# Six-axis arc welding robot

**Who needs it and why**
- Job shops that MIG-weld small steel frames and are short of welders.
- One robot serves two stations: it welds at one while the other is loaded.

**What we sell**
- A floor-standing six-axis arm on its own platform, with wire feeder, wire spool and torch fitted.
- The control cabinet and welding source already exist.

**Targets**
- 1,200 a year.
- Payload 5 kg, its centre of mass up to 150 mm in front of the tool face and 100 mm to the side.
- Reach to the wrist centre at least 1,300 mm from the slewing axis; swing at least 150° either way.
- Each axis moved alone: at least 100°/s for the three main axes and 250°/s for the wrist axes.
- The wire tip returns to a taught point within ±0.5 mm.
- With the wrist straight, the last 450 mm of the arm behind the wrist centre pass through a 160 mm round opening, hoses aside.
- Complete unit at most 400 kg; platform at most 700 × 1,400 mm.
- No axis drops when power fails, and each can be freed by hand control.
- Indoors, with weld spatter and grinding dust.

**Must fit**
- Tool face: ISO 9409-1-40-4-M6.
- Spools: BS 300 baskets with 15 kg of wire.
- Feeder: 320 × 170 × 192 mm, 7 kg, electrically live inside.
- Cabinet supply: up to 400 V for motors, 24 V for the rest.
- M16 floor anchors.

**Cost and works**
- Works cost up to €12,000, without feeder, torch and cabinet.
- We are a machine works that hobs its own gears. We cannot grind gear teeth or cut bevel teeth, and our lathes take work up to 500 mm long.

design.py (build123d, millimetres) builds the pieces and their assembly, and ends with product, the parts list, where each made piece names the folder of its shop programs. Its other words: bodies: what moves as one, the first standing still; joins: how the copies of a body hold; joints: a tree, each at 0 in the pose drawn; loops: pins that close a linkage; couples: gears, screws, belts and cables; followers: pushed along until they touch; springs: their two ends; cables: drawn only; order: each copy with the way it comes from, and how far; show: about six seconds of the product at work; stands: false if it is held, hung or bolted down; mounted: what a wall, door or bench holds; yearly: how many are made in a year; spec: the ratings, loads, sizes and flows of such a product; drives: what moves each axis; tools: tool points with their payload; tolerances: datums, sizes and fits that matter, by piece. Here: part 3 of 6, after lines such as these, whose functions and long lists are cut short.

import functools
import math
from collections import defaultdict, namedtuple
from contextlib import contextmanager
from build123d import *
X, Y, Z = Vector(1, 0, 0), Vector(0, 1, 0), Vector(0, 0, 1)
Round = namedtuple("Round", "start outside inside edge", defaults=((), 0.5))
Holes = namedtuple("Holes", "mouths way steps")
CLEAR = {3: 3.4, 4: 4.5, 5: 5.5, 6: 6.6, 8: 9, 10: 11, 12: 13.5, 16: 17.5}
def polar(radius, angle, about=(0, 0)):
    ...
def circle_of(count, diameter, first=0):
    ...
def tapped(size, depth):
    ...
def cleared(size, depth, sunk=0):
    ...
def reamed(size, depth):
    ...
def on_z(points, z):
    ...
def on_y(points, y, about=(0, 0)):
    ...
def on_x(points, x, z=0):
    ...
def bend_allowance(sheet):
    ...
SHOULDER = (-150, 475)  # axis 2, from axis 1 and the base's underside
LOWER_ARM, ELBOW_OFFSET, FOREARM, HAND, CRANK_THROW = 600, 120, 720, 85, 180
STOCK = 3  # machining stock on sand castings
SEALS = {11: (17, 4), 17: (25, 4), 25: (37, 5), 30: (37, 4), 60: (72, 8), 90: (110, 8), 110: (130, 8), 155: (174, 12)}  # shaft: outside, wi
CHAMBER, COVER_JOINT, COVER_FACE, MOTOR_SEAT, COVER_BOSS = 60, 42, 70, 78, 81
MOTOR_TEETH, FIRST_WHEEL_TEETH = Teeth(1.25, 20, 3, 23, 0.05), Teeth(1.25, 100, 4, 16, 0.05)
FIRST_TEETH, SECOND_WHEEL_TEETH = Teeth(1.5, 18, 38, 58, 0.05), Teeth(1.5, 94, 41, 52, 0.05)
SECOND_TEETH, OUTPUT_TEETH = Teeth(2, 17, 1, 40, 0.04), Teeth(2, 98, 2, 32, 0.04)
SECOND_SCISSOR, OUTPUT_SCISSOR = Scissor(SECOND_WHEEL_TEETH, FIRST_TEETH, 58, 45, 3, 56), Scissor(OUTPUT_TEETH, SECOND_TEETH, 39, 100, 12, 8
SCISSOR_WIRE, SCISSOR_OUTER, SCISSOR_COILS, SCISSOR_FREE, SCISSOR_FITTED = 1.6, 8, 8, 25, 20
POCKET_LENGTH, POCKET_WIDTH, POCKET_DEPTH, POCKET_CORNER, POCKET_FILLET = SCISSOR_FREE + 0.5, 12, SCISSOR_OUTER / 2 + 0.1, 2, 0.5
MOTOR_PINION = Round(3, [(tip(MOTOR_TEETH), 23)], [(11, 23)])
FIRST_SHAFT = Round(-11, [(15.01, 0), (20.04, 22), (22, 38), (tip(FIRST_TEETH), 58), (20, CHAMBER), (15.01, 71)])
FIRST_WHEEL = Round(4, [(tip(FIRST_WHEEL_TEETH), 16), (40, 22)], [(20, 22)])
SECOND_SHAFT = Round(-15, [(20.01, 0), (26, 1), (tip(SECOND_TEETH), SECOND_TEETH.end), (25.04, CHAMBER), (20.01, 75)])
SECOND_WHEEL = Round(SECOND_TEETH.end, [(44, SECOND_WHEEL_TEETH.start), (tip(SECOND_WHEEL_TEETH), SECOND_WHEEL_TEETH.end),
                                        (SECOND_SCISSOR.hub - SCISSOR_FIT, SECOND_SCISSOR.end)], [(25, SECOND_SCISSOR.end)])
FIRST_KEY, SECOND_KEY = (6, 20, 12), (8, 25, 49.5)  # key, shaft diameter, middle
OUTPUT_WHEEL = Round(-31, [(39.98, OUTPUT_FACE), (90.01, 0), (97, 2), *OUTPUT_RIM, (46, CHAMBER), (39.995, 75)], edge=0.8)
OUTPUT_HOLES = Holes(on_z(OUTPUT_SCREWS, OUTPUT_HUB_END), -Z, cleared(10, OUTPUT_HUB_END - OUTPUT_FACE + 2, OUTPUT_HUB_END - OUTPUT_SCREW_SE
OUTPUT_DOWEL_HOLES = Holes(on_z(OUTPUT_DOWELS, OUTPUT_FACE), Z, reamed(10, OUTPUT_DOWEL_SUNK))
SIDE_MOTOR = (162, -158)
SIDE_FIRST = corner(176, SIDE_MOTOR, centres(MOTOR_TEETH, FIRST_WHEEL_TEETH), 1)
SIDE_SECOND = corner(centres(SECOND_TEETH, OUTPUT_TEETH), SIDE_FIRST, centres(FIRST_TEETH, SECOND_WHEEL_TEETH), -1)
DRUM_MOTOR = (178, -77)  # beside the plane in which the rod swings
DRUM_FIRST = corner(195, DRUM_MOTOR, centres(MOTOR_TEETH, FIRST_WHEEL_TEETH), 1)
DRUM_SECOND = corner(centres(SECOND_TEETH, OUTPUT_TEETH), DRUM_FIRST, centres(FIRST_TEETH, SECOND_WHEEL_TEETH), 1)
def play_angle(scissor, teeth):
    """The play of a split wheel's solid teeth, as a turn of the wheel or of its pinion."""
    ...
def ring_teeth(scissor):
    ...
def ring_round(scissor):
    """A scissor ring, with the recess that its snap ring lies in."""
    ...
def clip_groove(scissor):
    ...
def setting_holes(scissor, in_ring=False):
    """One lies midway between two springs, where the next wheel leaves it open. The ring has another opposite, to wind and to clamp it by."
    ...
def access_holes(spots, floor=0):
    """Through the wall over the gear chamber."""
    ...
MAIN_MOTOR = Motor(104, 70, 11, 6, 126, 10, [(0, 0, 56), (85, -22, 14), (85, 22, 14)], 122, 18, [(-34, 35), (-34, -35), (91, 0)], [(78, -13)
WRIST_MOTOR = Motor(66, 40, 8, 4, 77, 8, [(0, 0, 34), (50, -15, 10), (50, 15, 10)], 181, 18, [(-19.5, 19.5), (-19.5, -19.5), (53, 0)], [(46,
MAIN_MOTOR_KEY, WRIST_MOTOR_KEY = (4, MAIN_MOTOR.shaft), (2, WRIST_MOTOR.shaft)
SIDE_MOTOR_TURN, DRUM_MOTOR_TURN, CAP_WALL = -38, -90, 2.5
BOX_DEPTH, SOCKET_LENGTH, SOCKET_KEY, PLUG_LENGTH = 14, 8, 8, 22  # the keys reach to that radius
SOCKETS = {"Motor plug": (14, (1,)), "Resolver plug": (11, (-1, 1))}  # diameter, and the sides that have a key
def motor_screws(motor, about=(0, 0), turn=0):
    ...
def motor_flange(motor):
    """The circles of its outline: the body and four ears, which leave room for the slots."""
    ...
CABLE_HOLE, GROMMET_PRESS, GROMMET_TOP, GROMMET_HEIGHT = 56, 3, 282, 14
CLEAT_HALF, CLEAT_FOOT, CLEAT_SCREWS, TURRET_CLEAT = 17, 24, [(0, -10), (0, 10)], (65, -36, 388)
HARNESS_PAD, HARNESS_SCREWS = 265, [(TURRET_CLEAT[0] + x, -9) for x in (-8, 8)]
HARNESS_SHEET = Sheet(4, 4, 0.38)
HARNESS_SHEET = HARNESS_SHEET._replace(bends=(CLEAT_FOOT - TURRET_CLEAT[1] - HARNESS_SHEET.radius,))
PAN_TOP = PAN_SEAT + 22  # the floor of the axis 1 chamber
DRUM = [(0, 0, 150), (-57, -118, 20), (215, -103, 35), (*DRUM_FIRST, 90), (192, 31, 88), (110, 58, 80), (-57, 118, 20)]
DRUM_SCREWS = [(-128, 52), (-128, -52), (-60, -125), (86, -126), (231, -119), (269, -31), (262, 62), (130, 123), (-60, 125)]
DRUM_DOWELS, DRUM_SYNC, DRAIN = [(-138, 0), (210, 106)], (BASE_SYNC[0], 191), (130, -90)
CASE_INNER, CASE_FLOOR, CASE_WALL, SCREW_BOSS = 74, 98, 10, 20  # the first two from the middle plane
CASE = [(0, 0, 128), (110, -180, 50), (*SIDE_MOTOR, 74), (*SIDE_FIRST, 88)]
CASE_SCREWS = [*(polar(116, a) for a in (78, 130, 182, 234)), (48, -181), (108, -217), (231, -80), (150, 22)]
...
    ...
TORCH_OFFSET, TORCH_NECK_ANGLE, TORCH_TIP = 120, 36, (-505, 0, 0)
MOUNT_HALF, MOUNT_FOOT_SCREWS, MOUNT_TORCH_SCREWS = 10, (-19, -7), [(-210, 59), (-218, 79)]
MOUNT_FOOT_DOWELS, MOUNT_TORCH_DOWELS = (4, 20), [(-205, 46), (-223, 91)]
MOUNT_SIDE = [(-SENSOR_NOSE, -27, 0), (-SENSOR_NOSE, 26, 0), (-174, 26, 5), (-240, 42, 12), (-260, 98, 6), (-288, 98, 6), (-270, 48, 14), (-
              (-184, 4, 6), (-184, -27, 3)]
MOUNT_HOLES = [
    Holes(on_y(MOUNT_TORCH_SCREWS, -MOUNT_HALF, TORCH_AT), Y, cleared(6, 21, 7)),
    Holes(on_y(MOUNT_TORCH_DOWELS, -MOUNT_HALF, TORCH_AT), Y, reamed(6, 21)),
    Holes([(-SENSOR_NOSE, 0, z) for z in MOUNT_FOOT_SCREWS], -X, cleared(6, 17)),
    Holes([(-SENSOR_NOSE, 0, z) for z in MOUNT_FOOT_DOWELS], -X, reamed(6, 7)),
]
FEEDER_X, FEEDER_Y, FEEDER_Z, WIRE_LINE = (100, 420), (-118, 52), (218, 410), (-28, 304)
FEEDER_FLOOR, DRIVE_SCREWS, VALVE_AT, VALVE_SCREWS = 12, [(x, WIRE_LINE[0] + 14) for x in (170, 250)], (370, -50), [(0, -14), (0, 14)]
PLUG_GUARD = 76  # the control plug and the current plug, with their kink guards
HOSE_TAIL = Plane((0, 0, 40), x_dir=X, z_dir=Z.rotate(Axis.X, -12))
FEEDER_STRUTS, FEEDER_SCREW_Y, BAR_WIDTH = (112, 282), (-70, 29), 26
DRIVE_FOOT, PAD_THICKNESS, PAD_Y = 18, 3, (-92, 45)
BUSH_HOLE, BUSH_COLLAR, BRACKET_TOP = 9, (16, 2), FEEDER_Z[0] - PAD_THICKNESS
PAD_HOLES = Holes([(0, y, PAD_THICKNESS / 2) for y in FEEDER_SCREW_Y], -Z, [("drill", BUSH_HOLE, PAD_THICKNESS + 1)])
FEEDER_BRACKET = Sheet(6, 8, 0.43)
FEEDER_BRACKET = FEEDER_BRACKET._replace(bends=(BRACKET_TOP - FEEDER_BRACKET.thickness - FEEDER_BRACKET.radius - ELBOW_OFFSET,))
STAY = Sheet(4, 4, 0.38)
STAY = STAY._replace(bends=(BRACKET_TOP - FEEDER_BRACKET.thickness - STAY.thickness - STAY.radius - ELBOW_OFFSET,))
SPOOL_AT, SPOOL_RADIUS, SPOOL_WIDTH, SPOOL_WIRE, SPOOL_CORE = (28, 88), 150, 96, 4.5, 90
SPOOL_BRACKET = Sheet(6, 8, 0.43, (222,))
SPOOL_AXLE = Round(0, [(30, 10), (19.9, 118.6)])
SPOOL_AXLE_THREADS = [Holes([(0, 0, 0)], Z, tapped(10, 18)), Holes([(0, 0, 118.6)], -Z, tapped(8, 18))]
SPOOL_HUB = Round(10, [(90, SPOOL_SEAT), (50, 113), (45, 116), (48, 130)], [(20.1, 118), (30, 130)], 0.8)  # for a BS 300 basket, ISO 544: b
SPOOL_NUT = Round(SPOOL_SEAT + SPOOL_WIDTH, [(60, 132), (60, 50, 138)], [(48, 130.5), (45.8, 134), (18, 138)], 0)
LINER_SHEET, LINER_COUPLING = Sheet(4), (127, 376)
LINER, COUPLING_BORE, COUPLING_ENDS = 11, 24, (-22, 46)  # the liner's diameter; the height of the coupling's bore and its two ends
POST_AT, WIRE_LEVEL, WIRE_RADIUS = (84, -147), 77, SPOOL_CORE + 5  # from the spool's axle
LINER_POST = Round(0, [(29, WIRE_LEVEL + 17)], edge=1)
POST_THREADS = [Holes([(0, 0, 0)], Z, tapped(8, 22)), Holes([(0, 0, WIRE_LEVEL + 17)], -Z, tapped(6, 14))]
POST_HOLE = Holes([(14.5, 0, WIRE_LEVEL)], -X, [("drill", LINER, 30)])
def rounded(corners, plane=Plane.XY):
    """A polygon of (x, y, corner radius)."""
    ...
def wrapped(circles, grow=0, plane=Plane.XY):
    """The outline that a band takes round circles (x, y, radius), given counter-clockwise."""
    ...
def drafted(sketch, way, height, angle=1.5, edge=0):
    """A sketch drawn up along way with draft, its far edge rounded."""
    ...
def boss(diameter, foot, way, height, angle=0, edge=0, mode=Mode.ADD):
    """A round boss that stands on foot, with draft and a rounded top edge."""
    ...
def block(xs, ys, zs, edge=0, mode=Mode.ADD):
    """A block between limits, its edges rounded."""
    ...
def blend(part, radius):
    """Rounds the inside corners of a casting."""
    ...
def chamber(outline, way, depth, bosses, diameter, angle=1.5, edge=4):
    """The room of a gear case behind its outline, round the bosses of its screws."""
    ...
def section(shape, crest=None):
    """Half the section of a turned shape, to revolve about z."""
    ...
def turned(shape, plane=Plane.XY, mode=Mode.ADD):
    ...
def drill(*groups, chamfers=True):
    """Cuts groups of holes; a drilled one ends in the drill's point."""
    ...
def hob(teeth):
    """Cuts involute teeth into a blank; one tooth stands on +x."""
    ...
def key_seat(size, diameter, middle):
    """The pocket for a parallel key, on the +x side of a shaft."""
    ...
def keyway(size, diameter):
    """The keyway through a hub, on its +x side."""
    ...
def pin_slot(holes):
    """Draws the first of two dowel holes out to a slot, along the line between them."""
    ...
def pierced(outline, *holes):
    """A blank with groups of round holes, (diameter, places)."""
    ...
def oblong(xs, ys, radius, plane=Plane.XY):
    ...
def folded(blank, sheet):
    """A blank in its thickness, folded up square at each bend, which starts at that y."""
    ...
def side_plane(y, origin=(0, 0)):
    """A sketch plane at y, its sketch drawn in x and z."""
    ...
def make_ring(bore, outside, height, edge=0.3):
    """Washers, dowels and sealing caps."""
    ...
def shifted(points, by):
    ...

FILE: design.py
@functools.cache
def gear_housing_skin():
    deck = PAN_TOP + COVER_FACE
    with BuildPart() as part:
        extrude(wrapped(DRUM, plane=Plane.XY.offset(PAN_TOP - 6)), 90, dir=Z)
        with BuildSketch(Plane.YZ):
            Polygon((-150, PAN_TOP - 2), (0, PAN_TOP - 5), (150, PAN_TOP - 2), (150, deck - 1), (0, deck + 2), (-150, deck - 1), align=None)
        extrude(amount=300, both=True, mode=Mode.INTERSECT)
        for spot, diameter, top in (((0, 0), 96, GROMMET_TOP), (DRUM_SECOND, 68, PAN_TOP + COVER_BOSS), (DRUM_FIRST, 52, PAN_TOP + MOTOR_SEAT - 1)):
            boss(diameter, (*spot, deck - 2), Z, top - deck + 2, 8, 3)
        pad = oblong((TURRET_CLEAT[0] - 22, TURRET_CLEAT[0] + 17), (TURRET_CLEAT[1] - 22, 2), 5, Plane.XY.offset(deck - 2))
        add(drafted(pad, Z, HARNESS_PAD - deck + 2, 3))
        pad = Pos(*DRUM_MOTOR, deck - 2) * Rot(0, 0, DRUM_MOTOR_TURN) * wrapped(motor_flange(MAIN_MOTOR), 4)
        add(drafted(pad, Z, MOTOR_SEAT + 4 - COVER_FACE, 3))
        for side in (-1, 1):
            inner = side_plane(side * CASE_INNER, SHOULDER)
            case = drafted(wrapped(CASE, 1.2, inner), Y * side, CASE_FLOOR + COVER_JOINT + STOCK - CASE_INNER, 1)
            add(case.fillet(9, case.faces().sort_by(Axis((0, 0, 0), Y * side))[0].edges()))
            add(drafted(wrapped([(0, 84, 40), (0, SPRING_ANCHOR, 19)], plane=inner), Y * side, SPRING_LUG + 2 - CASE_INNER, 2, 2))
            pad = Pos(LIFT_SPOT) * Rot(0, 0, LIFT_SLANT) * oblong((-14, STOCK), (-LIFT_PAD / 2 - 2, LIFT_PAD / 2 + 2), 4)
            add(drafted(side_plane(side * (CASE_INNER + 6), SHOULDER) * pad, Y * side, LIFT_Y + LIFT_PAD / 2 - CASE_INNER - 6, 1, 1.5))
    return part.part


def gap_core():
    """The block that forms the gap between the gear cases and the bosses on the drum."""
    deck = PAN_TOP + COVER_FACE
    outline = [(-300, 400, 20), (-165, deck - 22, 10), (100, deck - 22, 5), (110, deck - 4, 5), (300, deck - 4, 5), (300, deck + 40, 10), (110, deck + 40, 20),
               (80, 480, 30), (-40, 680, 20), (-300, 680, 20)]
    with BuildPart() as part:
        for side in (-1, 1):
            add(drafted(rounded(outline, side_plane(0)), Y * side, CASE_INNER + CASE_WALL))
    return part.part

def drum_core(print_depth=0):
    mouth = PAN_TOP - 6
    with BuildPart() as part:
        for side in (-1, 1) * bool(print_depth):
            add(drafted(rounded([(-138, PAN_TOP - 2, 0), (-138, mouth - print_depth, 0), (286, mouth - print_depth, 0), (286, PAN_TOP - 2, 0)], side_plane(0)),
                        Y * side, 150, 1.1))
        add(chamber(wrapped(DRUM, -CASE_WALL, Plane.XY.offset(mouth)), Z, CHAMBER + 6, on_z(DRUM_SCREWS + DRUM_DOWELS + DRUM_CLAMPS, mouth), SCREW_BOSS, 1))
    return part.part


def case_pocket(side):
    """The gear chamber of axis 2 or 3, round the bosses of its bearings."""
    joint, wall = CASE_FLOOR + COVER_JOINT + STOCK, CASE_INNER + CASE_WALL
    with BuildPart() as part:
        add(chamber(wrapped(CASE, -CASE_WALL, side_plane(side * joint, SHOULDER)), Y * -side, joint - wall,
                    on_y(CASE_SCREWS + CASE_DOWELS + CASE_CLAMPS + JACKING, side * joint, SHOULDER), SCREW_BOSS))
        for spot, diameter in (((0, 0), 138), (SIDE_SECOND, 68), (SIDE_FIRST, 54)):
            boss(diameter, on_y([spot], side * wall, SHOULDER)[0], Y * side, CASE_FLOOR - wall, 6, 2, Mode.SUBTRACT)
        under_eye = on_y([polar(-LIFT_PAD / 2 - 1, LIFT_SLANT, LIFT_SPOT)], side * wall, SHOULDER)[0]
        boss(LIFT_PAD, under_eye, Y * side, joint - wall, 1, mode=Mode.SUBTRACT)
        for foot in on_y(SHOULDER_STOPS, -CASE_INNER, SHOULDER) * (side < 0):
            boss(66, foot, -Y, 2 * CASE_WALL, 6, 2, Mode.SUBTRACT)
    return part.part


def make_gear_housing():
    joint = CASE_FLOOR + COVER_JOINT
    with BuildPart() as part:
        add(gear_housing_skin())
        add([drum_core(), case_pocket(-1), case_pocket(1)], mode=Mode.SUBTRACT)
        block((-400, 400), (-joint, joint), (PAN_TOP, LUG_TOP), mode=Mode.INTERSECT)
        with BuildSketch(*LIFT_SEATS):
            Rectangle(2 * LIFT_PAD, LIFT_PAD)
        extrude(amount=2 * STOCK, mode=Mode.SUBTRACT)
        drill(*HOUSING_UNDER_HOLES, *HOUSING_TOP_HOLES, *housing_side_holes(-1), *housing_side_holes(1), HOUSING_CLAMPS, *SIDE_CLAMPS.values())
        drill(*HOUSING_SMALL_HOLES, *SPRING_PIN_HOLES, DRUM_ACCESS_HOLES)
    return part.part


def harness_bracket_blank():
    """Its foot lies toward y = 0."""
    cleat = HARNESS_SHEET.bends[0] + bend_allowance(HARNESS_SHEET) + TURRET_CLEAT[2] - HARNESS_PAD - HARNESS_SHEET.thickness - HARNESS_SHEET.radius
    return pierced(oblong((-16, 16), (0, cleat + 18), 4), (6.6, [(TURRET_CLEAT[0] - x, -y) for x, y in HARNESS_SCREWS]), (5.5, shifted(CLEAT_SCREWS, (0, cleat))))


def make_harness_bracket():
    return folded(harness_bracket_blank(), HARNESS_SHEET)


def side_cover_skin(hand):
    outline = [(x, hand * y, radius) for x, y, radius in CASE][::hand]
    parting = Plane.XY.offset(COVER_JOINT - STOCK)
    with BuildPart() as part:
        add(drafted(wrapped(outline, plane=parting), Z, COVER_FACE - COVER_JOINT + STOCK, 5, 16))
        ports = [(port, 32, COVER_FACE + 3) for port in oil_ports(hand)]
        for spot, diameter, top in (((0, 0), 92, COVER_BOSS), (SIDE_SECOND, 66, COVER_BOSS), (SIDE_FIRST, 52, MOTOR_SEAT - 1), *ports):
            boss(diameter, (spot[0], hand * spot[1], CHAMBER + 4), Z, top - CHAMBER - 4, 6, 2)
        boss(144, (SIDE_MOTOR[0], hand * SIDE_MOTOR[1], COVER_JOINT + 6), Z, MOTOR_SEAT - COVER_JOINT - 4, 2)
        for pad in SPOOL_PADS * (hand > 0):
            boss(26, (*pad, CHAMBER + 4), Z, COVER_BOSS - CHAMBER - 1, 6)
        blend(part, 2.5)
    return part.part


def side_cover_core(hand):
    """Its large edge radius leaves a thick shoulder round the cover, which feeds the screw bosses as they freeze."""
    mouth = COVER_JOINT - STOCK
    outline = wrapped([(x, hand * y, radius) for x, y, radius in CASE][::hand], -CASE_WALL, Plane.XY.offset(mouth))
    return chamber(outline, Z, CHAMBER - mouth, on_z(handed(CASE_SCREWS + CASE_DOWELS + CASE_CLAMPS + JACKING, hand), mouth), SCREW_BOSS + 2, 4, 18)


def side_cover(hand):
    with BuildPart() as part:
        add(side_cover_skin(hand))
        add(side_cover_core(hand), mode=Mode.SUBTRACT)
        block((-300, 300), (-300, 300), (COVER_JOINT, COVER_BOSS + 1), mode=Mode.INTERSECT)
        drill(*cover_inner_holes(hand), cover_clamps(hand), jacking_threads(hand))
        drill(*cover_outer_holes(hand), access_holes(cover_access(hand)))
    return part.part


def make_near_cover():
    return side_cover(1)


# The mirror image of the near cover, without the spool pads
def make_far_cover():
    return side_cover(-1)


# ================================================================ main gears
def pocket_mouths(scissor, in_ring=False):
    """Each pocket takes a spring at its free length; wound up, the spring has one end on the wheel and the other on the ring."""
    way, level, turn = (-1, ring_teeth(scissor).start, -play_angle(scissor, scissor.wheel)) if in_ring else (1, scissor.wheel.end, 0)
    with BuildSketch(Plane.XY.offset(level)) as sketch:
        with PolarLocations(scissor.radius, scissor.springs, turn), Locations((0, way * (POCKET_LENGTH - SCISSOR_FITTED) / 2)):
            RectangleRounded(POCKET_WIDTH, POCKET_LENGTH, POCKET_CORNER)
    return sketch.sketch


def spring_pockets(scissor, in_ring=False):
    way = Z if in_ring else -Z
    with BuildPart() as part:
        extrude(pocket_mouths(scissor, in_ring), POCKET_DEPTH, dir=way)
        fillet(part.edges().group_by(Axis((0, 0, 0), way))[-1], POCKET_FILLET)
    return part.part


def gear(shape, teeth, *holes, hub_key=None, shaft_key=None, scissor=None):
    """A turned blank with its holes, its keyway or key seat, what carries a scissor ring, and its teeth."""
    with BuildPart() as part:
        revolve(section(shape, crest=0), Axis.Z)
        if holes:
            drill(*holes)
        if hub_key:
            keyway(*hub_key[:2])
        if shaft_key:
            key_seat(*shaft_key)
        if scissor:
            turned(clip_groove(scissor), mode=Mode.SUBTRACT)
            add(spring_pockets(scissor), mode=Mode.SUBTRACT)
            drill(setting_holes(scissor))
        hob(teeth)
    return part.part


def scissor_ring(scissor):
    with BuildPart() as part:
        revolve(section(ring_round(scissor), crest=0), Axis.Z)
        add(spring_pockets(scissor, in_ring=True), mode=Mode.SUBTRACT)
        drill(setting_holes(scissor, in_ring=True))
        hob(ring_teeth(scissor))
    return part.part


def shaft(shape, *holes, keys=()):
    """A turned piece with its holes and key seats."""
    with BuildPart() as part:
        turned(shape)
        if holes:
            drill(*holes)
        for key in keys:
            key_seat(*key)
    return part.part


def make_fixed_gear():
    return gear(FIXED_GEAR, OUTPUT_TEETH, *FIXED_GEAR_HOLES, scissor=OUTPUT_SCISSOR)


def make_output_wheel():
    return gear(OUTPUT_WHEEL, OUTPUT_TEETH, OUTPUT_HOLES, OUTPUT_DOWEL_HOLES, scissor=OUTPUT_SCISSOR)


def make_output_scissor_ring():
    return scissor_ring(OUTPUT_SCISSOR)


def make_second_shaft():
    return gear(SECOND_SHAFT, SECOND_TEETH, shaft_key=SECOND_KEY)


def make_second_wheel():
    return gear(SECOND_WHEEL, SECOND_WHEEL_TEETH, hub_key=SECOND_KEY, scissor=SECOND_SCISSOR)


def make_second_scissor_ring():
    return scissor_ring(SECOND_SCISSOR)


def make_scissor_spring():
    return make_ring(SCISSOR_OUTER - 2 * SCISSOR_WIRE, SCISSOR_OUTER, SCISSOR_FITTED, 0)


def make_first_shaft():
    return gear(FIRST_SHAFT, FIRST_TEETH, shaft_key=FIRST_KEY)


def make_first_wheel():
    return gear(FIRST_WHEEL, FIRST_WHEEL_TEETH, hub_key=FIRST_KEY)


def make_motor_pinion():
    return gear(MOTOR_PINION, MOTOR_TEETH, hub_key=MAIN_MOTOR_KEY)


def make_centre_sleeve():
    return shaft(CENTRE_SLEEVE)


# ================================================================ motors
def motor_ends(motor):
    """The flange with its four holes or slots, and the connection box with its two sockets."""
    with BuildSketch() as flange:
        add(wrapped(motor_flange(motor)))
        with Locations(motor_screws(motor)):
            if motor.slide:
                SlotCenterToCenter(2 * motor.slide, CLEAR[motor.screw], mode=Mode.SUBTRACT)
            else:
                Circle(CLEAR[motor.screw] / 2, mode=Mode.SUBTRACT)
    extrude(flange.sketch, motor.flange, dir=Z)
    extrude(wrapped(motor.box, plane=Plane.XY.offset(motor.cap_at)), BOX_DEPTH, dir=-Z)
    for (x, y), (diameter, keys) in zip(motor.sockets, SOCKETS.values()):
        foot = motor.cap_at - BOX_DEPTH
        boss(diameter, (x, y, foot), -Z, SOCKET_LENGTH, edge=0.8)
        for side in keys:
            block((x, x + side * SOCKET_KEY), (y - 1, y + 1), (foot, foot - SOCKET_LENGTH + 1))
    drill(Holes(on_z(motor.cap_screws, motor.cap_at), -Z, tapped(4, 9)))


def make_plug(name):
    """A keyed circular plug; its contacts and its bayonet ring are left out"""
    diameter, keys = SOCKETS[name]
    with BuildPart() as part:
        turned(Round(0, [(19, 12), (diameter + 3, 18), (diameter + 3, diameter - 1, PLUG_LENGTH)], [(diameter - 0.02, SOCKET_LENGTH), (0, PLUG_LENGTH)]))
        for side in keys:
            block((0, side * (SOCKET_KEY + 0.1)), (-1.1, 1.1), (0, SOCKET_LENGTH), mode=Mode.SUBTRACT)
    return part.part


def make_main_motor():
    with BuildPart() as part:
        turned(Round(-52, [(44, 58, -44), (58, -16), (MAIN_MOTOR.pilot - 0.03, 0), (98, 86), (103, 96), (100, 98), (107, 110)], edge=1))
        motor_ends(MAIN_MOTOR)
        turned(Round(-53, [(17.06, -4), (51, 80), (15.06, 88), (72, 123)], edge=0), mode=Mode.SUBTRACT)
    return part.part


def make_main_rotor():
    with BuildPart() as part:
        turned(Round(-75, [(MAIN_MOTOR.shaft + 0.02, -55), (17, -3.9), (50, 79.9), (15, 132)]))
        block((3, 7), (-2, 2), (-73, -57))
    return part.part


def make_wrist_motor():
    with BuildPart() as part:
        with BuildSketch():
            RectangleRounded(58, 58, 9)
            with PolarLocations(29, 4), Locations((0, -11), (0, 11)):
                Circle(2.5, mode=Mode.SUBTRACT)
        extrude(amount=WRIST_MOTOR.cap_at - 10)
        turned(Round(-3, [(WRIST_MOTOR.pilot - 0.03, 1)]))
        motor_ends(WRIST_MOTOR)
        turned(Round(-4, [(8.08, 14), (29, 130), (8.06, 140), (42, 182)], edge=0), mode=Mode.SUBTRACT)
    return part.part


def make_wrist_rotor():
    with BuildPart() as part:
        turned(Round(-41, [(WRIST_MOTOR.shaft + 0.02, 14.1), (28, 129.9), (8, 190)], edge=0.3))
        block((3, 4.8), (-1, 1), (-40, -14))
    return part.part


def motor_cap_skin(motor):
    with BuildPart() as part:
        add(drafted(wrapped(motor.box), Z, motor.cap_height, 4, 4))
        boss(0.75 * motor.box[0][2], (0, 0, motor.cap_height), Z, 1.5, 30)
    return part.part


def motor_cap_room(motor):
    with BuildPart() as part:
        add(drafted(wrapped(motor.box, -CAP_WALL), Z, motor.cap_height - CAP_WALL, 4, 2))
        for screw in motor.cap_screws:
            boss(15, (*screw, motor.cap_height), -Z, motor.cap_height, 2, mode=Mode.SUBTRACT)
    return part.part


def motor_cap_pins(motor):
    """The cast holes for its screws."""
    with BuildPart() as part:
        for screw in motor.cap_screws:
            turned(Round(0, [(4.3, 5.4, 13), (7.6, 8.2, motor.cap_height + 1)], edge=0), Plane((*screw, 0)))
    return part.part


def motor_cap(motor):
    with BuildPart() as part:
        add(motor_cap_skin(motor))
        add([motor_cap_room(motor), motor_cap_pins(motor)], mode=Mode.SUBTRACT)
    return part.part


def make_main_motor_cap():
    return motor_cap(MAIN_MOTOR)


def make_wrist_motor_cap():
    return motor_cap(WRIST_MOTOR)


# ================================================================ lower arm, crank, rod and springs
def lower_arm_skin():
    middle = side_plane(0)
    with BuildPart() as part:
        for side, face in ((-1, HUB_FACE + STOCK), (1, ARM_HALF + 1 + STOCK)):
            add(drafted(rounded(ARM_SIDE, middle), Y * side, ARM_HALF, edge=14))
            boss(2 * HUB_RADIUS + 2, (0, 0, 0), Y * side, face, 1.5, 7)
            add(drafted(rounded([(-60, -44, 0), (LUG_FRONT, -22, 6), (LUG_FRONT, 34, 6), (-60, 46, 0)], middle), Y * side, 20, edge=3))  # calibration lug
        add(drafted(wrapped([(0, -70, 14), (0, -98, 11)], plane=middle), -Y, HUB_FACE - 3, edge=3))  # stop lug
        blend(part, 4)
    return part.part


def lower_arm_core():
    """The hollow of the arm; its prints leave through the slot in the foot and the windows under the elbow."""
    middle = side_plane(0)
    slot = [(10, -40, 0), (24, -118, 6), (120, -118, 6), (120, 100, 6), (ARM_BACK + 4, 100, 6), (ARM_BACK + 4, 40, 0)]
    with BuildPart() as part:
        for side in (-1, 1):
            add(drafted(rounded(ARM_ROOM, middle), Y * side, ARM_HALF - ARM_WALL, edge=7))
        boss(2 * HUB_RADIUS - 10, (0, 27, 0), Y, 20, mode=Mode.SUBTRACT)
        for (x, _, z), _, _ in ELBOW_BUFFERS.values():
            block((x - 12, ARM_BACK + 10), (-ARM_HALF, ARM_HALF), (z - 30, z + 30), 5, Mode.SUBTRACT)
        for side, depth in ((-1, 44), (1, 27)):
            boss(2 * (HUB_RADIUS - ARM_WALL), (0, 0, 0), Y * side, depth, 1.5, 6)
            add(drafted(rounded(slot, middle), Y * side, FOOT_SLOT[side]))
            add(drafted(oblong((-120, -25), ARM_WINDOW, 10, middle), Y * side, ARM_WINDOW_HALF, edge=6))
            add(drafted(oblong((-5, 70), ARM_WINDOW, 10, middle), Y * side, REAR_WINDOW[side], edge=6))
    return part.part


def make_lower_arm():
    with BuildPart() as part:
        add(lower_arm_skin())
        add(lower_arm_core(), mode=Mode.SUBTRACT)
        block((-200, 200), (-HUB_FACE, ARM_HALF + 1), (-200, 700), mode=Mode.INTERSECT)
        drill(*ARM_NEAR_HOLES, *ARM_SMALL_HOLES, *BUFFER_HOLES)
        drill(*ARM_FAR_HOLES)
    return part.part


def cable_strap_blank():
    length = STRAP.bends[1] + bend_allowance(STRAP) + STRAP_LEG
    return pierced(oblong((-STRAP_WIDTH / 2, STRAP_WIDTH / 2), (0, length), 6), (6.6, [(0, 10), (0, length - 10)]))


def make_cable_strap():
    return folded(cable_strap_blank(), STRAP)


def crank_casting():
    with BuildPart() as part:
        add(drafted(wrapped([(0, 0, 62), (CRANK_THROW, 0, 30)], plane=side_plane(HUB_FACE + STOCK)), -Y, HUB_FACE + STOCK - CRANK_INNER, 3, 4))
        boss(48, (0, CRANK_INNER, 0), -Y, CRANK_INNER - CRANK_SPIGOT.start + 2, 2)
        boss(44, (CRANK_THROW, CRANK_INNER, 0), -Y, CRANK_INNER - CRANK_BOSS + 2, 4)
        blend(part, 3)
    return part.part


def make_crank():
    journal, shoulder = CRANK_SPIGOT.outside[0]
    with BuildPart() as part:
        add(crank_casting())
        block((-100, 250), (CRANK_BOSS, HUB_FACE), (-100, 100), mode=Mode.INTERSECT)
        turned(Round(20, [(60, shoulder)], [(0, CRANK_SPIGOT.start), (journal, shoulder)], 0), Plane((0, 0, 0), z_dir=Y), Mode.SUBTRACT)
        drill(*CRANK_OUTER_HOLES, CRANK_PIN_HOLE)
    return part.part


def make_crank_pin():
    return shaft(CRANK_PIN, CRANK_PIN_THREAD)


def parallel_rod_casting():
    flank = [(ROD_NECK, 0, 8), (ROD_BELLY, 0.55 * LOWER_ARM, 2000), (ROD_NECK, LOWER_ARM, 8)]
    with BuildPart() as part:
        for side in (-1, 1):
            add(drafted(rounded(flank + [(-x, z, r) for x, z, r in reversed(flank)], side_plane(0)), Y * side, ROD_HALF, 3, 5))
            for z in (0, LOWER_ARM):
                boss(2 * ROD_EYE, (0, 0, z), Y * side, EYE_HALF + 2 * (side < 0), 3)
        blend(part, 1.8)
        for z in (0, LOWER_ARM):
            boss(38, (0, EYE_HALF, z), -Y, ROD_HALF, 4, mode=Mode.SUBTRACT)
        for side in (-1, 1):
            for ends in ROD_FLUTES:
                flute = oblong((-FLUTE_WIDTH / 2, FLUTE_WIDTH / 2), ends, 5, side_plane(side * ROD_HALF))
                add(drafted(flute, Y * -side, FLUTE_DEPTH, 10, 2), mode=Mode.SUBTRACT)
    return part.part


def make_parallel_rod():
    with BuildPart() as part:
        add(parallel_rod_casting())
        block((-50, 50), (-EYE_HALF, EYE_HALF), (-50, 650), mode=Mode.INTERSECT)
        drill(ROD_HOLES, ROD_SMALL_HOLES)
        for z in (0, LOWER_ARM):
            boss(CIRCLIP[1], (0, -EYE_SHOULDER, z), -Y, CIRCLIP_GROOVE, mode=Mode.SUBTRACT)
    return part.part


def make_tail_pin():
    return shaft(TAIL_PIN, TAIL_PIN_THREAD)


def make_rod_spacer():
    return shaft(ROD_SPACER)


def spanner_flats(across, low, high):
    for side in (-1, 1):
        block((side * across / 2, side * across), (-across, across), (low, high), mode=Mode.SUBTRACT)


def make_stub_shaft():
    with BuildPart() as part:
        turned(STUB_SHAFT)
        drill(STUB_STUD_THREAD)
        spanner_flats(*STUB_FLATS)
    return part.part


def make_elbow_cap():
    return shaft(ELBOW_CAP)


def make_spring_pin():
    with BuildPart() as part:
        turned(SPRING_PIN)
        spanner_flats(*SPRING_PIN_FLATS)
    return part.part


def make_balancing_spring():
    """Close-wound, with a loop at each end."""
    mean = (SPRING_OUTER - SPRING_WIRE) / 2
    coils = 2 * mean - SPRING_WIRE / 2
    with BuildPart() as part:
        turned(Round(coils, [(SPRING_OUTER, SPRING_FITTED - coils)], [(SPRING_OUTER - 2 * SPRING_WIRE, SPRING_FITTED - coils)], 0))
        for z, way in ((mean, Z), (SPRING_FITTED - mean, -Z)):
            boss(SPRING_WIRE - 0.4, (-mean, 0, z), way, mean)
            with Locations(Plane.XZ.shift_origin((0, 0, z))):
                Torus(mean, SPRING_WIRE / 2)
        block((-SPRING_OUTER, SPRING_OUTER), (-SPRING_OUTER, SPRING_OUTER), (0, SPRING_FITTED), mode=Mode.INTERSECT)
    return part.part


def make_spring_roller():
    return shaft(SPRING_ROLLER)


def make_spring_hanger():
    width, floor = HANGER_SLOT
    with BuildPart() as part:
        turned(HANGER)
        for side in (-1, 1):
            block((side * HANGER_CHEEK, side * 30), (-30, 30), (-30, -HANGER.start - 2), mode=Mode.SUBTRACT)
        block((-width / 2, width / 2), (-30, 30), (floor, 60), mode=Mode.SUBTRACT)
        drill(HANGER_EYE, HANGER_HOLE)
    return part.part


# ================================================================ upper arm
def across_arm(x):
    return Plane((x, 0, ELBOW_OFFSET), x_dir=Y, z_dir=X)


def elbow_ear(side):
    with BuildPart() as part:
        add(drafted(rounded(EAR_SIDE, side_plane(side * EAR_INNER)), Y * side, EAR_OUTER - EAR_INNER, 3, 4))
        boss(76, (0, side * (EAR_OUTER - 2), 0), Y * side, EAR_BOSS - EAR_OUTER + 4, 10)
        blend(part, 6)
        add(drafted(wrapped(EAR_RIB, plane=side_plane(side * EAR_OUTER)), Y * side, EAR_RIB_HEIGHT, 40, 3))
    return part.part


@functools.cache
def elbow_housing_skin():
    with BuildPart() as part:
        extrude(wrapped(GEAR_CASE, plane=across_arm(GEAR_CASE_FRONT)), 80, dir=X)
        fillet(part.faces().sort_by(Axis.X)[0].edges(), 8)
        turned(Round(COLLAR[0] - 5, [(2 * COLLAR_RADIUS, COLLAR[1])], edge=3), across_arm(0))
        with BuildSketch(Plane.XY):
            Polygon((COLLAR[0] - 4, 0), (COLLAR[0] - 1, -170), (-100, -170), (-100, 170), (COLLAR[0] - 1, 170), align=None)
            Polygon((GEAR_CASE_FRONT, 0), (GEAR_CASE_FRONT + 3, -170), (GEAR_CASE_JOINT + 2, -170), (GEAR_CASE_JOINT + 5, 0), (GEAR_CASE_JOINT + 2, 170),
                    (GEAR_CASE_FRONT + 3, 170), align=None)
        extrude(amount=300, mode=Mode.INTERSECT)
        boss(2 * BARREL_RADIUS, (COLLAR[1] - 4, 0, ELBOW_OFFSET), X, GEAR_CASE_FLOOR - COLLAR[1])
        add([elbow_ear(-1), elbow_ear(1)])
        extrude(rounded(EAR_WEB, side_plane(0)), EAR_INNER + 1, both=True)
        for x in BRACKET_BOSSES:
            flank = [(0, 58, 0), (20, 58, 0), (12.2, 68, 10), (10, 2 - BRACKET_FACE, 0), (0, 2 - BRACKET_FACE, 0)]
            revolve(rounded(flank, Plane((x, 0, ELBOW_OFFSET), x_dir=Z, z_dir=X)), Axis((x, 0, ELBOW_OFFSET), Y))
    return part.part

def roll_room_wall():
    floor, top = across_arm(GEAR_CASE_FLOOR), across_arm(LID_SEAT + 2)
    with BuildPart() as part:
        add(drafted(wrapped(LID_OUTLINE, plane=floor), X, LID_SEAT + 2 - GEAR_CASE_FLOOR, 1))
        add(drafted(wrapped(LID_OUTLINE, 5, floor), X, LID_SEAT - 2 - GEAR_CASE_FLOOR, 3))
        add(drafted(wrapped(ROLL_ROOM, plane=top), -X, LID_SEAT + 2 - GEAR_CASE_FLOOR, 1), mode=Mode.SUBTRACT)
    return part.part


def elbow_housing_core(print_depth=0):
    with BuildPart() as part:
        turned(Round(COLLAR[0] - 5 - print_depth, [(108, -131), (88, -110), (88, 112, -104), (112, 0), (112, 84, 6), (84, GEAR_CASE_FLOOR)], edge=0),
               across_arm(0))
        mouth = GEAR_CASE_JOINT + 6
        bosses = on_x(GEAR_CASE_SCREWS + GEAR_CASE_DOWELS, mouth, ELBOW_OFFSET)
        add(chamber(wrapped(GEAR_CASE, -7.5, across_arm(mouth)), -X, mouth - GEAR_CASE_FLOOR, bosses, 13, 1, 3))
        add(roll_room_wall(), mode=Mode.SUBTRACT)
        for side in (-1, 1) * bool(print_depth):
            add(drafted(oblong((GEAR_CASE_JOINT + 2, mouth + print_depth), (36, 236), 0, side_plane(0)), Y * side, 140 + 32 * side, 1.1))
    return part.part


def ear_core():
    """The block that forms the gap between the ears."""
    with BuildPart() as part:
        for side in (-1, 1):
            add(drafted(rounded([(-140, ELBOW_OFFSET, 0), (-110, -80, 10), (230, -80, 10), (230, 36, 0), (70, 36, 0), (70, ELBOW_OFFSET, 0)], side_plane(0)),
                        Y * side, EAR_INNER))
    return part.part


def make_elbow_housing():
    with BuildPart() as part:
        add(elbow_housing_skin())
        add(elbow_housing_core(), mode=Mode.SUBTRACT)
        block((COLLAR[0], 250), (BRACKET_FACE, 200), (-100, 300), mode=Mode.INTERSECT)
        block((GEAR_CASE_JOINT, 100), (-120, 200), (33, 300), mode=Mode.SUBTRACT)
        block((0, MOTOR_4_SEAT), (MOTOR_4_STEP, 200), (30, 230), mode=Mode.SUBTRACT)
        extrude(wrapped(LID_OUTLINE, 0.2, across_arm(LID_SEAT)), 3, dir=X, mode=Mode.SUBTRACT)
        drill(*ELBOW_FRONT_HOLES, *ELBOW_REAR_HOLES, GEAR_CASE_THREADS, MOTOR_4_HOLES, ear_holes(-1), ear_holes(1), TAIL_HOLE, BRACKET_HOLES)
        drill(*EAR_CLAMPS, *LID_SEAT_HOLES, *ELBOW_SMALL_HOLES)
    return part.part


def gear_lid_blank():
    return pierced(wrapped(LID_OUTLINE, -0.3), (SEALS[30][0] - 4, [(0, 0)]))


def make_gear_lid():
    with BuildPart() as part:
        extrude(gear_lid_blank(), LID.thickness, dir=Z)
        drill(*LID_HOLES)
        pin_slot(LID_HOLES[2])
    return part.part


def roll_pointer_blank():
    outline = [(POINTER_TIP, 0, 0.5), (POINTER_TIP + 8, -7, 2), (COLLAR[1], -7, 2), (COLLAR[1], 7, 2), (POINTER_TIP + 8, 7, 2)]
    return pierced(rounded(outline), (CLEAR[3], [(x, 0) for x in POINTER_SCREWS]))


def make_roll_pointer():
    return folded(roll_pointer_blank(), POINTER)


def motor_plate_blank():
    return pierced(wrapped(GEAR_CASE), (WRIST_MOTOR.pilot - 4, [MOTOR_SPOT[5], MOTOR_SPOT[6]]))


def make_motor_plate():
    with BuildPart() as part:
        extrude(motor_plate_blank(), MOTOR_PLATE.thickness, dir=Z)
        drill(*PLATE_INNER_HOLES)
        pin_slot(PLATE_INNER_HOLES[2])
    return part.part


def make_arm_tube():
    return shaft(ARM_TUBE, *TUBE_HOLES)


def make_tube_spindle():
    return shaft(SPINDLE, *SPINDLE_HOLES)


def make_roll_wheel():
    return gear(ROLL_WHEEL, ROLL_WHEEL_TEETH, ROLL_WHEEL_HOLES)


def make_roll_pinion():
    return gear(ROLL_SHAFT, ROLL_TEETH, shaft_key=ROLL_KEY)


def toothed_pulley(pulley):
    rim = pulley_rim(pulley.count) / 2
    root = [polar(GROOVE_RADIUS, angle, (rim - GROOVE_DEPTH + GROOVE_RADIUS, 0)) for angle in (110, 180, 250)]
    with BuildSketch() as groove:
        with BuildLine():
            ThreePointArc(root)
            Polyline(root[2], (rim, -GROOVE_MOUTH / 2), (rim + 0.5, 0), (rim, GROOVE_MOUTH / 2), root[0])
        make_face()
    with BuildPart() as part:
        revolve(section(pulley_round(pulley)._replace(edge=0)), Axis.Z)
        keyway(*pulley.key[:2])
        if pulley.count > SMALL_PULLEY:
            drill(Holes(on_z(circle_of(6, 0.6 * 2 * rim, 30), 0), Z, [("drill", 20, PULLEY_LENGTH)]))
        with BuildSketch(Plane.XY.offset(PULLEY_FLANGE * (pulley.flange < 0))):
            with PolarLocations(0, pulley.count, 180 / pulley.count):
                add(groove.sketch)
        extrude(amount=PULLEY_LENGTH - PULLEY_FLANGE, mode=Mode.SUBTRACT, clean=False)
    return part.part


def make_roll_pulley():
    return toothed_pulley(ROLL_PULLEY)


def make_tilt_pulley():
    return toothed_pulley(TILT_PULLEY)


def make_twist_pulley():
    return toothed_pulley(TWIST_PULLEY)


def make_motor_pulley():
    return toothed_pulley(MOTOR_PULLEY)


def make_guide_disc():
    return shaft(GUIDE_DISC)


def make_tilt_shaft():
    with BuildPart() as part:
        turned(TILT_SHAFT)
        drill(TILT_SHAFT_SOCKET, chamfers=False)
        key_seat(*TILT_SHAFT_KEYS[0])
    return part.part


def make_tilt_spacer():
    return shaft(TILT_SPACER)


def make_pulley_spacer():
    return shaft(PULLEY_SPACER)


def make_twist_spacer():
    return shaft(TWIST_SPACER)


def make_twist_shaft():
    return shaft(TWIST_SHAFT, keys=TWIST_SHAFT_KEYS)


# ================================================================ wrist
def wrist_housing_skin():
    with BuildPart() as part:
        with BuildSketch():
            add(rounded([(0, 0, 0), *[(x, radius, 60 * (0 < x < WRIST_JOINT)) for radius, x in WRIST_SIDE[:-1]], (WRIST_JOINT + 1, WRIST_SIDE[-1][0], 0),
                         (WRIST_JOINT + 1, 0, 0)]))
        revolve(axis=Axis.X)
        turned(Round(-CHEEK_FACE - 1, [(2 * CHEEK_RADIUS, CHEEK_FACE + 1)], edge=0), side_plane(0))
        with BuildSketch(side_plane(0)):  # the fork, which the nose sweeps
            Polygon((0, 0), polar(90, 64), (-90, 90), (-90, -90), polar(90, -64), align=None)
        extrude(amount=CHEEK_INNER, both=True, mode=Mode.SUBTRACT)
        for angle in (64, -64):
            x, z = polar(1, angle)
            boss(2 * TILT_NOSE + 2, (0, 0, 0), Vector(x, 0, z), 90, mode=Mode.SUBTRACT)
    return part.part


def wrist_throat(reach=0):
    """The room for the tilt body's barrel and for the boss on its back."""
    with BuildPart() as part:
        for radius, half in ((TILT_BARREL + 1, CHEEK_INNER), (TILT_BARREL + 4.5, 15)):
            boss(2 * radius, (0, -half, 0), Y, 2 * half)
            block((-TILT_BARREL - reach, 0), (-half, half), (-radius, radius))
    return part.part


def cheek_room(side, reach=0):
    with BuildPart() as part:
        turned(Round(31.5, [(2 * CHEEK_ROOM, CHEEK_FACE + 2 + reach)], [(54, 36.5), (0, CHEEK_FACE + 2 + reach)], 1), Plane((0, 0, 0), z_dir=Y * side))
    return part.part


def spur_room(reach=0):
    with BuildPart() as part:
        with BuildSketch(Plane.YZ.offset(WRIST_FLOOR)):
            add(wrapped([(BEVEL_OFFSET, 0, 22.5), (0, 1, 36), (-BEVEL_OFFSET, 0, 22.5), (0, -1, 36)]))
        extrude(amount=WRIST_JOINT + 2 - WRIST_FLOOR + reach)
    return part.part


def make_wrist_housing():
    with BuildPart() as part:
        add(wrist_housing_skin())
        add([wrist_throat(), cheek_room(-1), cheek_room(1), spur_room()], mode=Mode.SUBTRACT)
        split(bisect_by=Plane.YZ.offset(WRIST_JOINT), keep=Keep.BOTTOM)
        drill(*WRIST_REAR_HOLES, KEEPER_THREADS, *cheek_holes(-1), *cheek_holes(1))
        drill(WRIST_FRONT_HOLES, *GREASE_HOLES, CHEEK_MARK)
        pin_slot(WRIST_REAR_HOLES[2])
    return part.part


def make_wrist_cover():
    return shaft(WRIST_COVER, WRIST_COVER_HOLES, WRIST_COVER_NIPPLE)


def tilt_body_skin():
    with BuildPart() as part:
        boss(2 * TILT_BARREL, (0, -TILT_HALF - 1, 0), Y, 2 * TILT_HALF + 2)
        boss(2 * TILT_NOSE, (0, 0, 0), -X, TILT_LENGTH + 1)
        boss(39, (0, 0, 0), X, TILT_BARREL)
        split(bisect_by=Plane.YZ.offset(TILT_BACK + 1), keep=Keep.BOTTOM)
    return part.part


def tilt_body_core():
    with BuildPart() as part:
        turned(Round(-110, [(29, -29), (33, 60)], edge=0), Plane.YZ)
    return part.part


def make_tilt_body():
    with BuildPart() as part:
        add(tilt_body_skin())
        add(tilt_body_core(), mode=Mode.SUBTRACT)
        block((-TILT_LENGTH, TILT_BACK), (-TILT_HALF, TILT_HALF), (-40, 40), mode=Mode.INTERSECT)
        drill(TILT_BACK_HOLES, TILT_FRONT_HOLES)
        drill(TILT_CROSS_HOLES, TILT_MARKS)
    return part.part


def make_tilt_pinion():
    return gear(TILT_PINION, SPUR_TEETH)


def make_twist_pinion():
    return gear(TWIST_PINION, SPUR_TEETH, hub_key=TWIST_SHAFT_KEYS[0])


def make_spur_wheel():
    return gear(SPUR_WHEEL, SPUR_WHEEL_TEETH, hub_key=BEVEL_KEY)


def make_bevel_spacer():
    return shaft(BEVEL_SPACER)


def make_trunnion_spacer():
    return shaft(TRUNNION_SPACER)


def make_drive_trunnion():
    return shaft(DRIVE_TRUNNION, DRIVE_PULLING_THREAD, keys=[TRUNNION_KEY])


def make_hollow_trunnion():
    return shaft(HOLLOW_TRUNNION, HOLLOW_PULLING_THREADS)


def make_cross_shaft():
    return shaft(CROSS_SHAFT, keys=CROSS_SHAFT_KEYS)


def make_tool_flange():
    return shaft(TOOL_FLANGE, *FLANGE_HOLES, FLANGE_END_THREAD, FLANGE_MARK, keys=[FLANGE_KEY])


# ================================================================ welding equipment
def make_torch_adapter():
    return shaft(TORCH_ADAPTER, *ADAPTER_HOLES)


SENSOR_THREADS = Holes(on_z([(0, -z) for z in MOUNT_FOOT_SCREWS], SENSOR_NOSE), -Z, tapped(6, 12))
TORCH_THREADS = Holes(on_y(MOUNT_TORCH_SCREWS, MOUNT_HALF), Y, tapped(6, 12))
FEEDER_THREADS = Holes([(x, y, FEEDER_Z[0]) for x in FEEDER_STRUTS for y in FEEDER_SCREW_Y], Z, tapped(6, 13))
DRIVE_THREADS, VALVE_THREADS = Holes(on_z(DRIVE_SCREWS, FEEDER_Z[0] + FEEDER_FLOOR), Z, tapped(5, 10)), Holes(on_z(VALVE_SCREWS, 0), Z, tapped(5, 10))
COUPLING_THREAD = Holes([(0, 0, 0)], Y, tapped(5, 7))


def make_collision_sensor():
    body = [(72, ADAPTER_FACE + 5), (70, ADAPTER_FACE + 7), (72, SENSOR_FRONT), (50, SENSOR_NOSE)]
    with BuildPart() as part:
        turned(Round(ADAPTER_FACE - SENSOR_PILOT[1], [(SENSOR_PILOT[0] - 0.03, ADAPTER_FACE), *body], edge=0.8))
        drill(Holes(on_z(SENSOR_SCREWS, SENSOR_FRONT), -Z, cleared(4, 48, 13)), SENSOR_THREADS, Holes(on_z([SENSOR_DOWEL], ADAPTER_FACE), Z, reamed(6, 6)),
              Holes(on_z([(0, -z) for z in MOUNT_FOOT_DOWELS], SENSOR_NOSE), -Z, reamed(6, 6)))
    return part.part


def torch_mount_blank(foot_stock=0):
    return rounded([(x + foot_stock * (x == -SENSOR_NOSE), z, radius) for x, z, radius in MOUNT_SIDE])


def make_torch_mount():
    with BuildPart() as part:
        extrude(side_plane(0) * torch_mount_blank(), MOUNT_HALF, both=True)
        drill(*MOUNT_HOLES)
        pin_slot(MOUNT_HOLES[3])
    return part.part


def make_torch():
    """A push-pull torch: drive body, clamp block, swan neck and gas nozzle."""
    line, way = Plane((0, 0, TORCH_OFFSET), z_dir=X), Vector(-1, 0, 0).rotate(Axis.Y, -TORCH_NECK_ANGLE)
    knee = Vector(TORCH_TIP) - way * (TORCH_OFFSET / math.sin(math.radians(TORCH_NECK_ANGLE)))
    nozzle = Vector(TORCH_TIP) - way * 110
    with BuildPart() as part:
        block((-188, -4), (-27, 27), (TORCH_OFFSET - 33, TORCH_OFFSET + 31), 17)
        turned(Round(-262, [(27, -254), (34, -238), (30, -180), (46, -14), (56, 2), (56, 38, 34), (40, 48)], edge=1.5), line)
        for spot in circle_of(12, 36):  # the flutes of the neck's nut
            boss(4.5, on_x([spot], -255, TORCH_OFFSET)[0], X, 15, mode=Mode.SUBTRACT)
        block((-238, -182), (-21, 21), (TORCH_OFFSET - 20, TORCH_OFFSET + 24), 4)
        tab = [(-232, TORCH_OFFSET - 10, 0), (-232, 86, 8), (-213, 38, 4), (-195, 38, 4), (-208, 80, 8), (-208, TORCH_OFFSET - 10, 0)]
        extrude(rounded(tab, side_plane(MOUNT_HALF)), 10, dir=Y)
        extrude(oblong((-88, -24), (TORCH_OFFSET + 4, TORCH_OFFSET + 13), 3, side_plane(-27)), 1.5, dir=Y, mode=Mode.SUBTRACT)  # its switch panel
        block((-238, -188), (-21, -18), (TORCH_OFFSET - 1, TORCH_OFFSET + 1), mode=Mode.SUBTRACT)  # the slit of the clamp block
        block((-170, -20), (-28, -26), (TORCH_OFFSET - 3, TORCH_OFFSET - 1), mode=Mode.SUBTRACT)
        with BuildLine() as neck:
            FilletPolyline((-260, 0, TORCH_OFFSET), knee, nozzle, radius=230)
        with BuildSketch(line.offset(-260)):
            Circle(11)
        sweep(path=neck.line)
        turned(Round(-2, [(26, 16), (28, 70), (28, 20, 96), (7, 100), (1.2, 110)]), Plane(nozzle, z_dir=way))
        dowel_holes = Holes(on_y(MOUNT_TORCH_DOWELS, MOUNT_HALF), Y, reamed(6, 10))
        drill(TORCH_THREADS, dowel_holes, Holes([(x, -21, TORCH_OFFSET + 12) for x in (-226, -198)], Y, [("sink", 8, 3)]))
        pin_slot(dowel_holes)
    return part.part


def feeder_bracket_blank():
    """Drawn from the tube's axis; its x points forward."""
    half = BAR_WIDTH / 2
    top = FEEDER_BRACKET.bends[0] + bend_allowance(FEEDER_BRACKET) - BRACKET_FACE - FEEDER_BRACKET.radius
    front, rear, end = -FEEDER_STRUTS[0], -FEEDER_STRUTS[1], top + FEEDER_SCREW_Y[1] + 16
    outline = [(16 - BRACKET_BOSSES[0], -half, 4), (16 - BRACKET_BOSSES[0], half, 4), (-30, half, 20), (-60, half + 8, 20), (front + half, half + 8, 5),
               (front + half, end, 4),
               (front - half, end, 4), (front - half, half + 8, 5), (rear + half, half + 8, 5), (rear + half, end, 4), (rear - half, end, 4),
               (rear - half, 8 - half, 4),
               (-64, 8 - half, 20), (-34, -half, 20)]
    return pierced(rounded(outline), (9, [(-x, 0) for x in BRACKET_BOSSES]), (BUSH_HOLE, [(x, top + y) for x in (front, rear) for y in FEEDER_SCREW_Y]))


def make_feeder_bracket():
    return folded(feeder_bracket_blank(), FEEDER_BRACKET)


def feeder_stay_blank():
    hole = STAY.bends[0] + bend_allowance(STAY) + FEEDER_STRUTS[0] - GEAR_CASE_JOINT - MOTOR_PLATE.thickness - STAY.thickness - STAY.radius
    return pierced(oblong((FEEDER_SCREW_Y[1] - 18, FEEDER_SCREW_Y[1] + 18), (52, hole + 12), 4), (5.5, STAY_SCREWS), (BUSH_HOLE, [(FEEDER_SCREW_Y[1], hole)]))


def make_feeder_stay():
    return folded(feeder_stay_blank(), STAY)


def make_feeder_pad():
    with BuildPart() as part:
        block((-BAR_WIDTH / 2, BAR_WIDTH / 2), PAD_Y, (-PAD_THICKNESS / 2, PAD_THICKNESS / 2))
        drill(PAD_HOLES)
    return part.part


def make_insulating_bush(length):
    return shaft(Round(-length, [(BUSH_HOLE - 0.3, 0), BUSH_COLLAR], [(6.3, BUSH_COLLAR[1])], 0.3))


def make_feeder_case():
    (x0, x1), (y0, y1), (z0, z1) = FEEDER_X, FEEDER_Y, FEEDER_Z
    with BuildPart() as part:
        block(FEEDER_X, FEEDER_Y, FEEDER_Z, 5)
        block((x0 + 3, x1 - 3), (y0 + 3, y1 - 3), (z0 + FEEDER_FLOOR, z1 - 3), mode=Mode.SUBTRACT)
        with BuildSketch(side_plane(y0)):  # the seam of its door
            add(oblong((x0 + 16, x1 - 16), (z0 + 14, z1 - 8), 4))
            add(oblong((x0 + 18, x1 - 18), (z0 + 16, z1 - 10), 3), mode=Mode.SUBTRACT)
        extrude(amount=-1.5, mode=Mode.SUBTRACT)
        with BuildSketch(Plane.YZ.offset(x0)):  # the seam of its front panel
            add(oblong((y0 + 9, y1 - 9), (z0 + 9, z1 - 9), 4))
            add(oblong((y0 + 11, y1 - 11), (z0 + 11, z1 - 11), 3), mode=Mode.SUBTRACT)
        extrude(amount=1.5, mode=Mode.SUBTRACT)
        for y in (y0 + 9, y1 - 11):  # the seams of its floor
            block((x0, x1), (y, y + 2), (z0, z0 + 1.5), mode=Mode.SUBTRACT)
        for x in (x0 + 10, x1 - 10):
            for z in (z0 + 50, z1 - 24):
                boss(8, (x, y0, z), -Y, 2.5, edge=2)
        block((x1 - 4, x1 + 22), (y0 + 4, y0 + 30), (z1 - 46, z1 - 8), 6)
        turned(Round(-2, [(54, 12), (33, 26)], edge=1), Plane((x0, *WIRE_LINE), z_dir=-X))
        for y, z in ((-70, 250), (-74, 320), (-48, 250), (16, 330)):
            boss(18, (x0, y, z), -X, 26, edge=3)
        for y, z, diameter in ((*WIRE_LINE, 16), (-84, 355, 28), (20, 250, 20)):
            boss(diameter, (x1, y, z), X, 40, 4, 3)
        turned(Round(24, [(15, 48), (15, 10, PLUG_GUARD)], edge=1), Plane((x0, -74, 320), z_dir=-X))
        turned(Round(38, [(21, 56), (19, 13, PLUG_GUARD)], edge=1), Plane((x1, -84, 355), z_dir=X))
        drill(FEEDER_THREADS, Holes(on_z(DRIVE_SCREWS + shifted(VALVE_SCREWS, VALVE_AT), z0), Z, cleared(5, FEEDER_FLOOR)))
    return part.part


FEED_ROLLS = [(x, WIRE_LINE[1] + z) for x in (200, 256) for z in (-20.5, 20.5)]


def make_drive_foot():
    floor = FEEDER_Z[0] + FEEDER_FLOOR
    with BuildPart() as part:
        block((146, 310), (WIRE_LINE[0] + 6, WIRE_LINE[0] + 22), (floor, floor + DRIVE_FOOT))
        drill(DRIVE_THREADS)
    return part.part


def make_feeder_drive():
    """Drive plate with gear motor, roll studs, wire guides, pressure arms and tension knobs."""
    y, z = WIRE_LINE
    with BuildPart() as part:
        block((150, 306), (y + 12, y + 22), (FEEDER_Z[0] + FEEDER_FLOOR + DRIVE_FOOT, z + 66), 2)
        boss(66, (228, y + 22, z - 20), Y, 50, edge=5)
        for x, height in FEED_ROLLS:
            turned(Round(-12, [(16, -8), (10, 8), (16, 12)]), side_plane(y, (x, height)))
        for x in (162, 228, 294):
            block((x - 6, x + 6), (y - 6, y + 14), (z - 6, z + 6), 1)
        for x, way in ((226, -1), (230, 1)):
            block((x, x + way * 72), (y - 6, y + 14), (z + 44, z + 54), 2)
            boss(18, (x + way * 62, y + 2, z + 54), Z, 24, edge=3)
        drill(DRIVE_THREADS)
    return part.part


def make_feed_roll():
    return shaft(Round(-8, [(40, -0.6), (39, 0.6), (40, 8)], [(10, 8)]))


def make_gas_valve():
    with BuildPart() as part:
        block((-12, 12), (-20, 20), (0, 22), 2)
        boss(28, (0, 0, 22), Z, 34, edge=3)
        drill(VALVE_THREADS)
    return part.part


def make_hose_sleeve():
    return shaft(Round(112, [(38, 194)], [(33, 194)], 1))


def make_hose_connector():
    """A Euro central connector with its kink guard."""
    with BuildPart() as part:
        turned(Round(0, [(50, 24), (46, 46)], [(33, 15), (0, 46)], 1))
        turned(Round(-2, [(44, 38, 112), (33, 194), (36, 199)]), HOSE_TAIL)
    return part.part

def spool_bracket_blank():
    end = SPOOL_BRACKET.bends[0] + bend_allowance(SPOOL_BRACKET) + 28
    outline = [(-64, -14, 12), (-125, -42, 10), (-125, -74, 10), (-26, -50, 10), (14, 40, 40), (14, end, 5), (-64, end, 5)]
    return pierced(rounded(outline), (9, [(-x, y) for x, y in SPOOL_PADS + shifted([POST_AT], SPOOL_AT)]), (11, [(-SPOOL_AT[0], SPOOL_AT[1])]))


def make_spool_bracket():
    return folded(spool_bracket_blank(), SPOOL_BRACKET)


def make_spool_axle():
    return shaft(SPOOL_AXLE, *SPOOL_AXLE_THREADS)


def make_spool_hub():
    return shaft(SPOOL_HUB)


def make_spool_nut():
    return shaft(SPOOL_NUT)


def make_spool_basket():
    """Eight wire frames, welded across two rims and two hub rings."""
    wire = SPOOL_WIRE / 2
    with BuildPart() as frame:
        for z in (2 * wire, SPOOL_WIDTH - 2 * wire):
            boss(4, (28, 0, z), X, SPOOL_RADIUS - 27.5)
        boss(3.2, (SPOOL_CORE - 1.6, 0, 2 * wire + 0.4), Z, SPOOL_WIDTH - 4 * wire - 0.8)
    with BuildPart() as part:
        with BuildSketch(Plane.XZ):
            for z in (wire, SPOOL_WIDTH - wire):
                with Locations((SPOOL_RADIUS - wire, z)):
                    RegularPolygon(wire, 8, major_radius=False, rotation=22.5)
                with Locations((29.5, z)):
                    Rectangle(7, SPOOL_WIRE)
        revolve(axis=Axis.Z)
        with PolarLocations(0, 8, 10):
            add(frame.part, clean=False)
    return part.part


def make_liner_post():
    with BuildPart() as part:
        turned(LINER_POST)
        drill(*POST_THREADS)
        drill(POST_HOLE)
    return part.part


def liner_bracket_blank():
    outline = wrapped([(*LINER_SCREWS[0], 10), (*LINER_COUPLING, 13), (*LINER_SCREWS[1], 10)])
    return pierced(outline, (5.5, [*LINER_SCREWS, LINER_COUPLING]))


def make_liner_bracket():
    return folded(liner_bracket_blank(), LINER_SHEET)


def make_liner_coupling():
    inlet, outlet = COUPLING_ENDS
    with BuildPart() as part:
        block((-12, 12), (0, 24), (-12, COUPLING_BORE + 12), 2)
        turned(Round(inlet, [(15, inlet + 10), (19, outlet - 10), (15, outlet)]), Plane((0, 0, COUPLING_BORE), z_dir=Y))
        turned(Round(COUPLING_BORE, [(8, 44), (13, 56)]), Plane((0, 12, 0)))  # its release knob
        drill(COUPLING_THREAD, Holes([(0, inlet, COUPLING_BORE)], Y, [("drill", 3, outlet - inlet)]))
    return part.part


# ================================================================ assembly: each copy with its body, its joins and its step
PLACE, BODIES, AXES = {}, defaultdict(list), {}
JOINS, JOINTS, FOLLOWERS, COUPLES, LOOPS, SPRINGS, DRIVES, STEPS = [], [], [], [], [], [], [], [[]]
FLIP = Rot(180, 0, 0)


def frame(origin, z, x):
    return Plane(origin, x_dir=x, z_dir=z).location


def point(place, *at):
    return [round(v, 3) for v in (place * Pos(*at)).position]


def heading(place, way=Z):
    return (place * Pos(way)).position - place.position


def lay(piece, body, place):
    name = f"{piece}-{sum(other.rpartition('-')[0] == piece for other in PLACE) + 1}"
    PLACE[name] = place
    BODIES[body].append(name)
    return name


def put(names, way, travel):
    STEPS[-1].append({"put": list(names), "from": [round(v, 6) for v in way], "travel": travel})


def join(how, name, *others):
    JOINS.extend([name, other, how] for other in others if other)


def fit(piece, body, place, way=Z, travel=120, press=None):
    """One copy, which comes from way in its own axes."""
    name = lay(piece, body, place)
    put([name], heading(place, way), travel)
    join("press", name, press)
    return name


def several(piece, body, place, spots, z, side=1, travel=120, press=None):
    """Screws, dowels or nuts at spots on a level of place, from above or below."""
    names = [lay(piece, body, place * Pos(*spot, z) * (Location() if side > 0 else FLIP)) for spot in spots]
    put(names, heading(place) * side, travel)
    for name in names:
        join("press", name, press)
    return names


def pin_pair(body, place, spots, z, press):
    """A dowel and a diamond pin, whose lands stand square to the line between the two."""
    several("Dowel 8x20", body, place, spots[:1], z, press=press)
    fit("Diamond pin 8x20", body, place * frame((*spots[1], z), Z, Vector(spots[0]) - Vector(spots[1])), press=press)
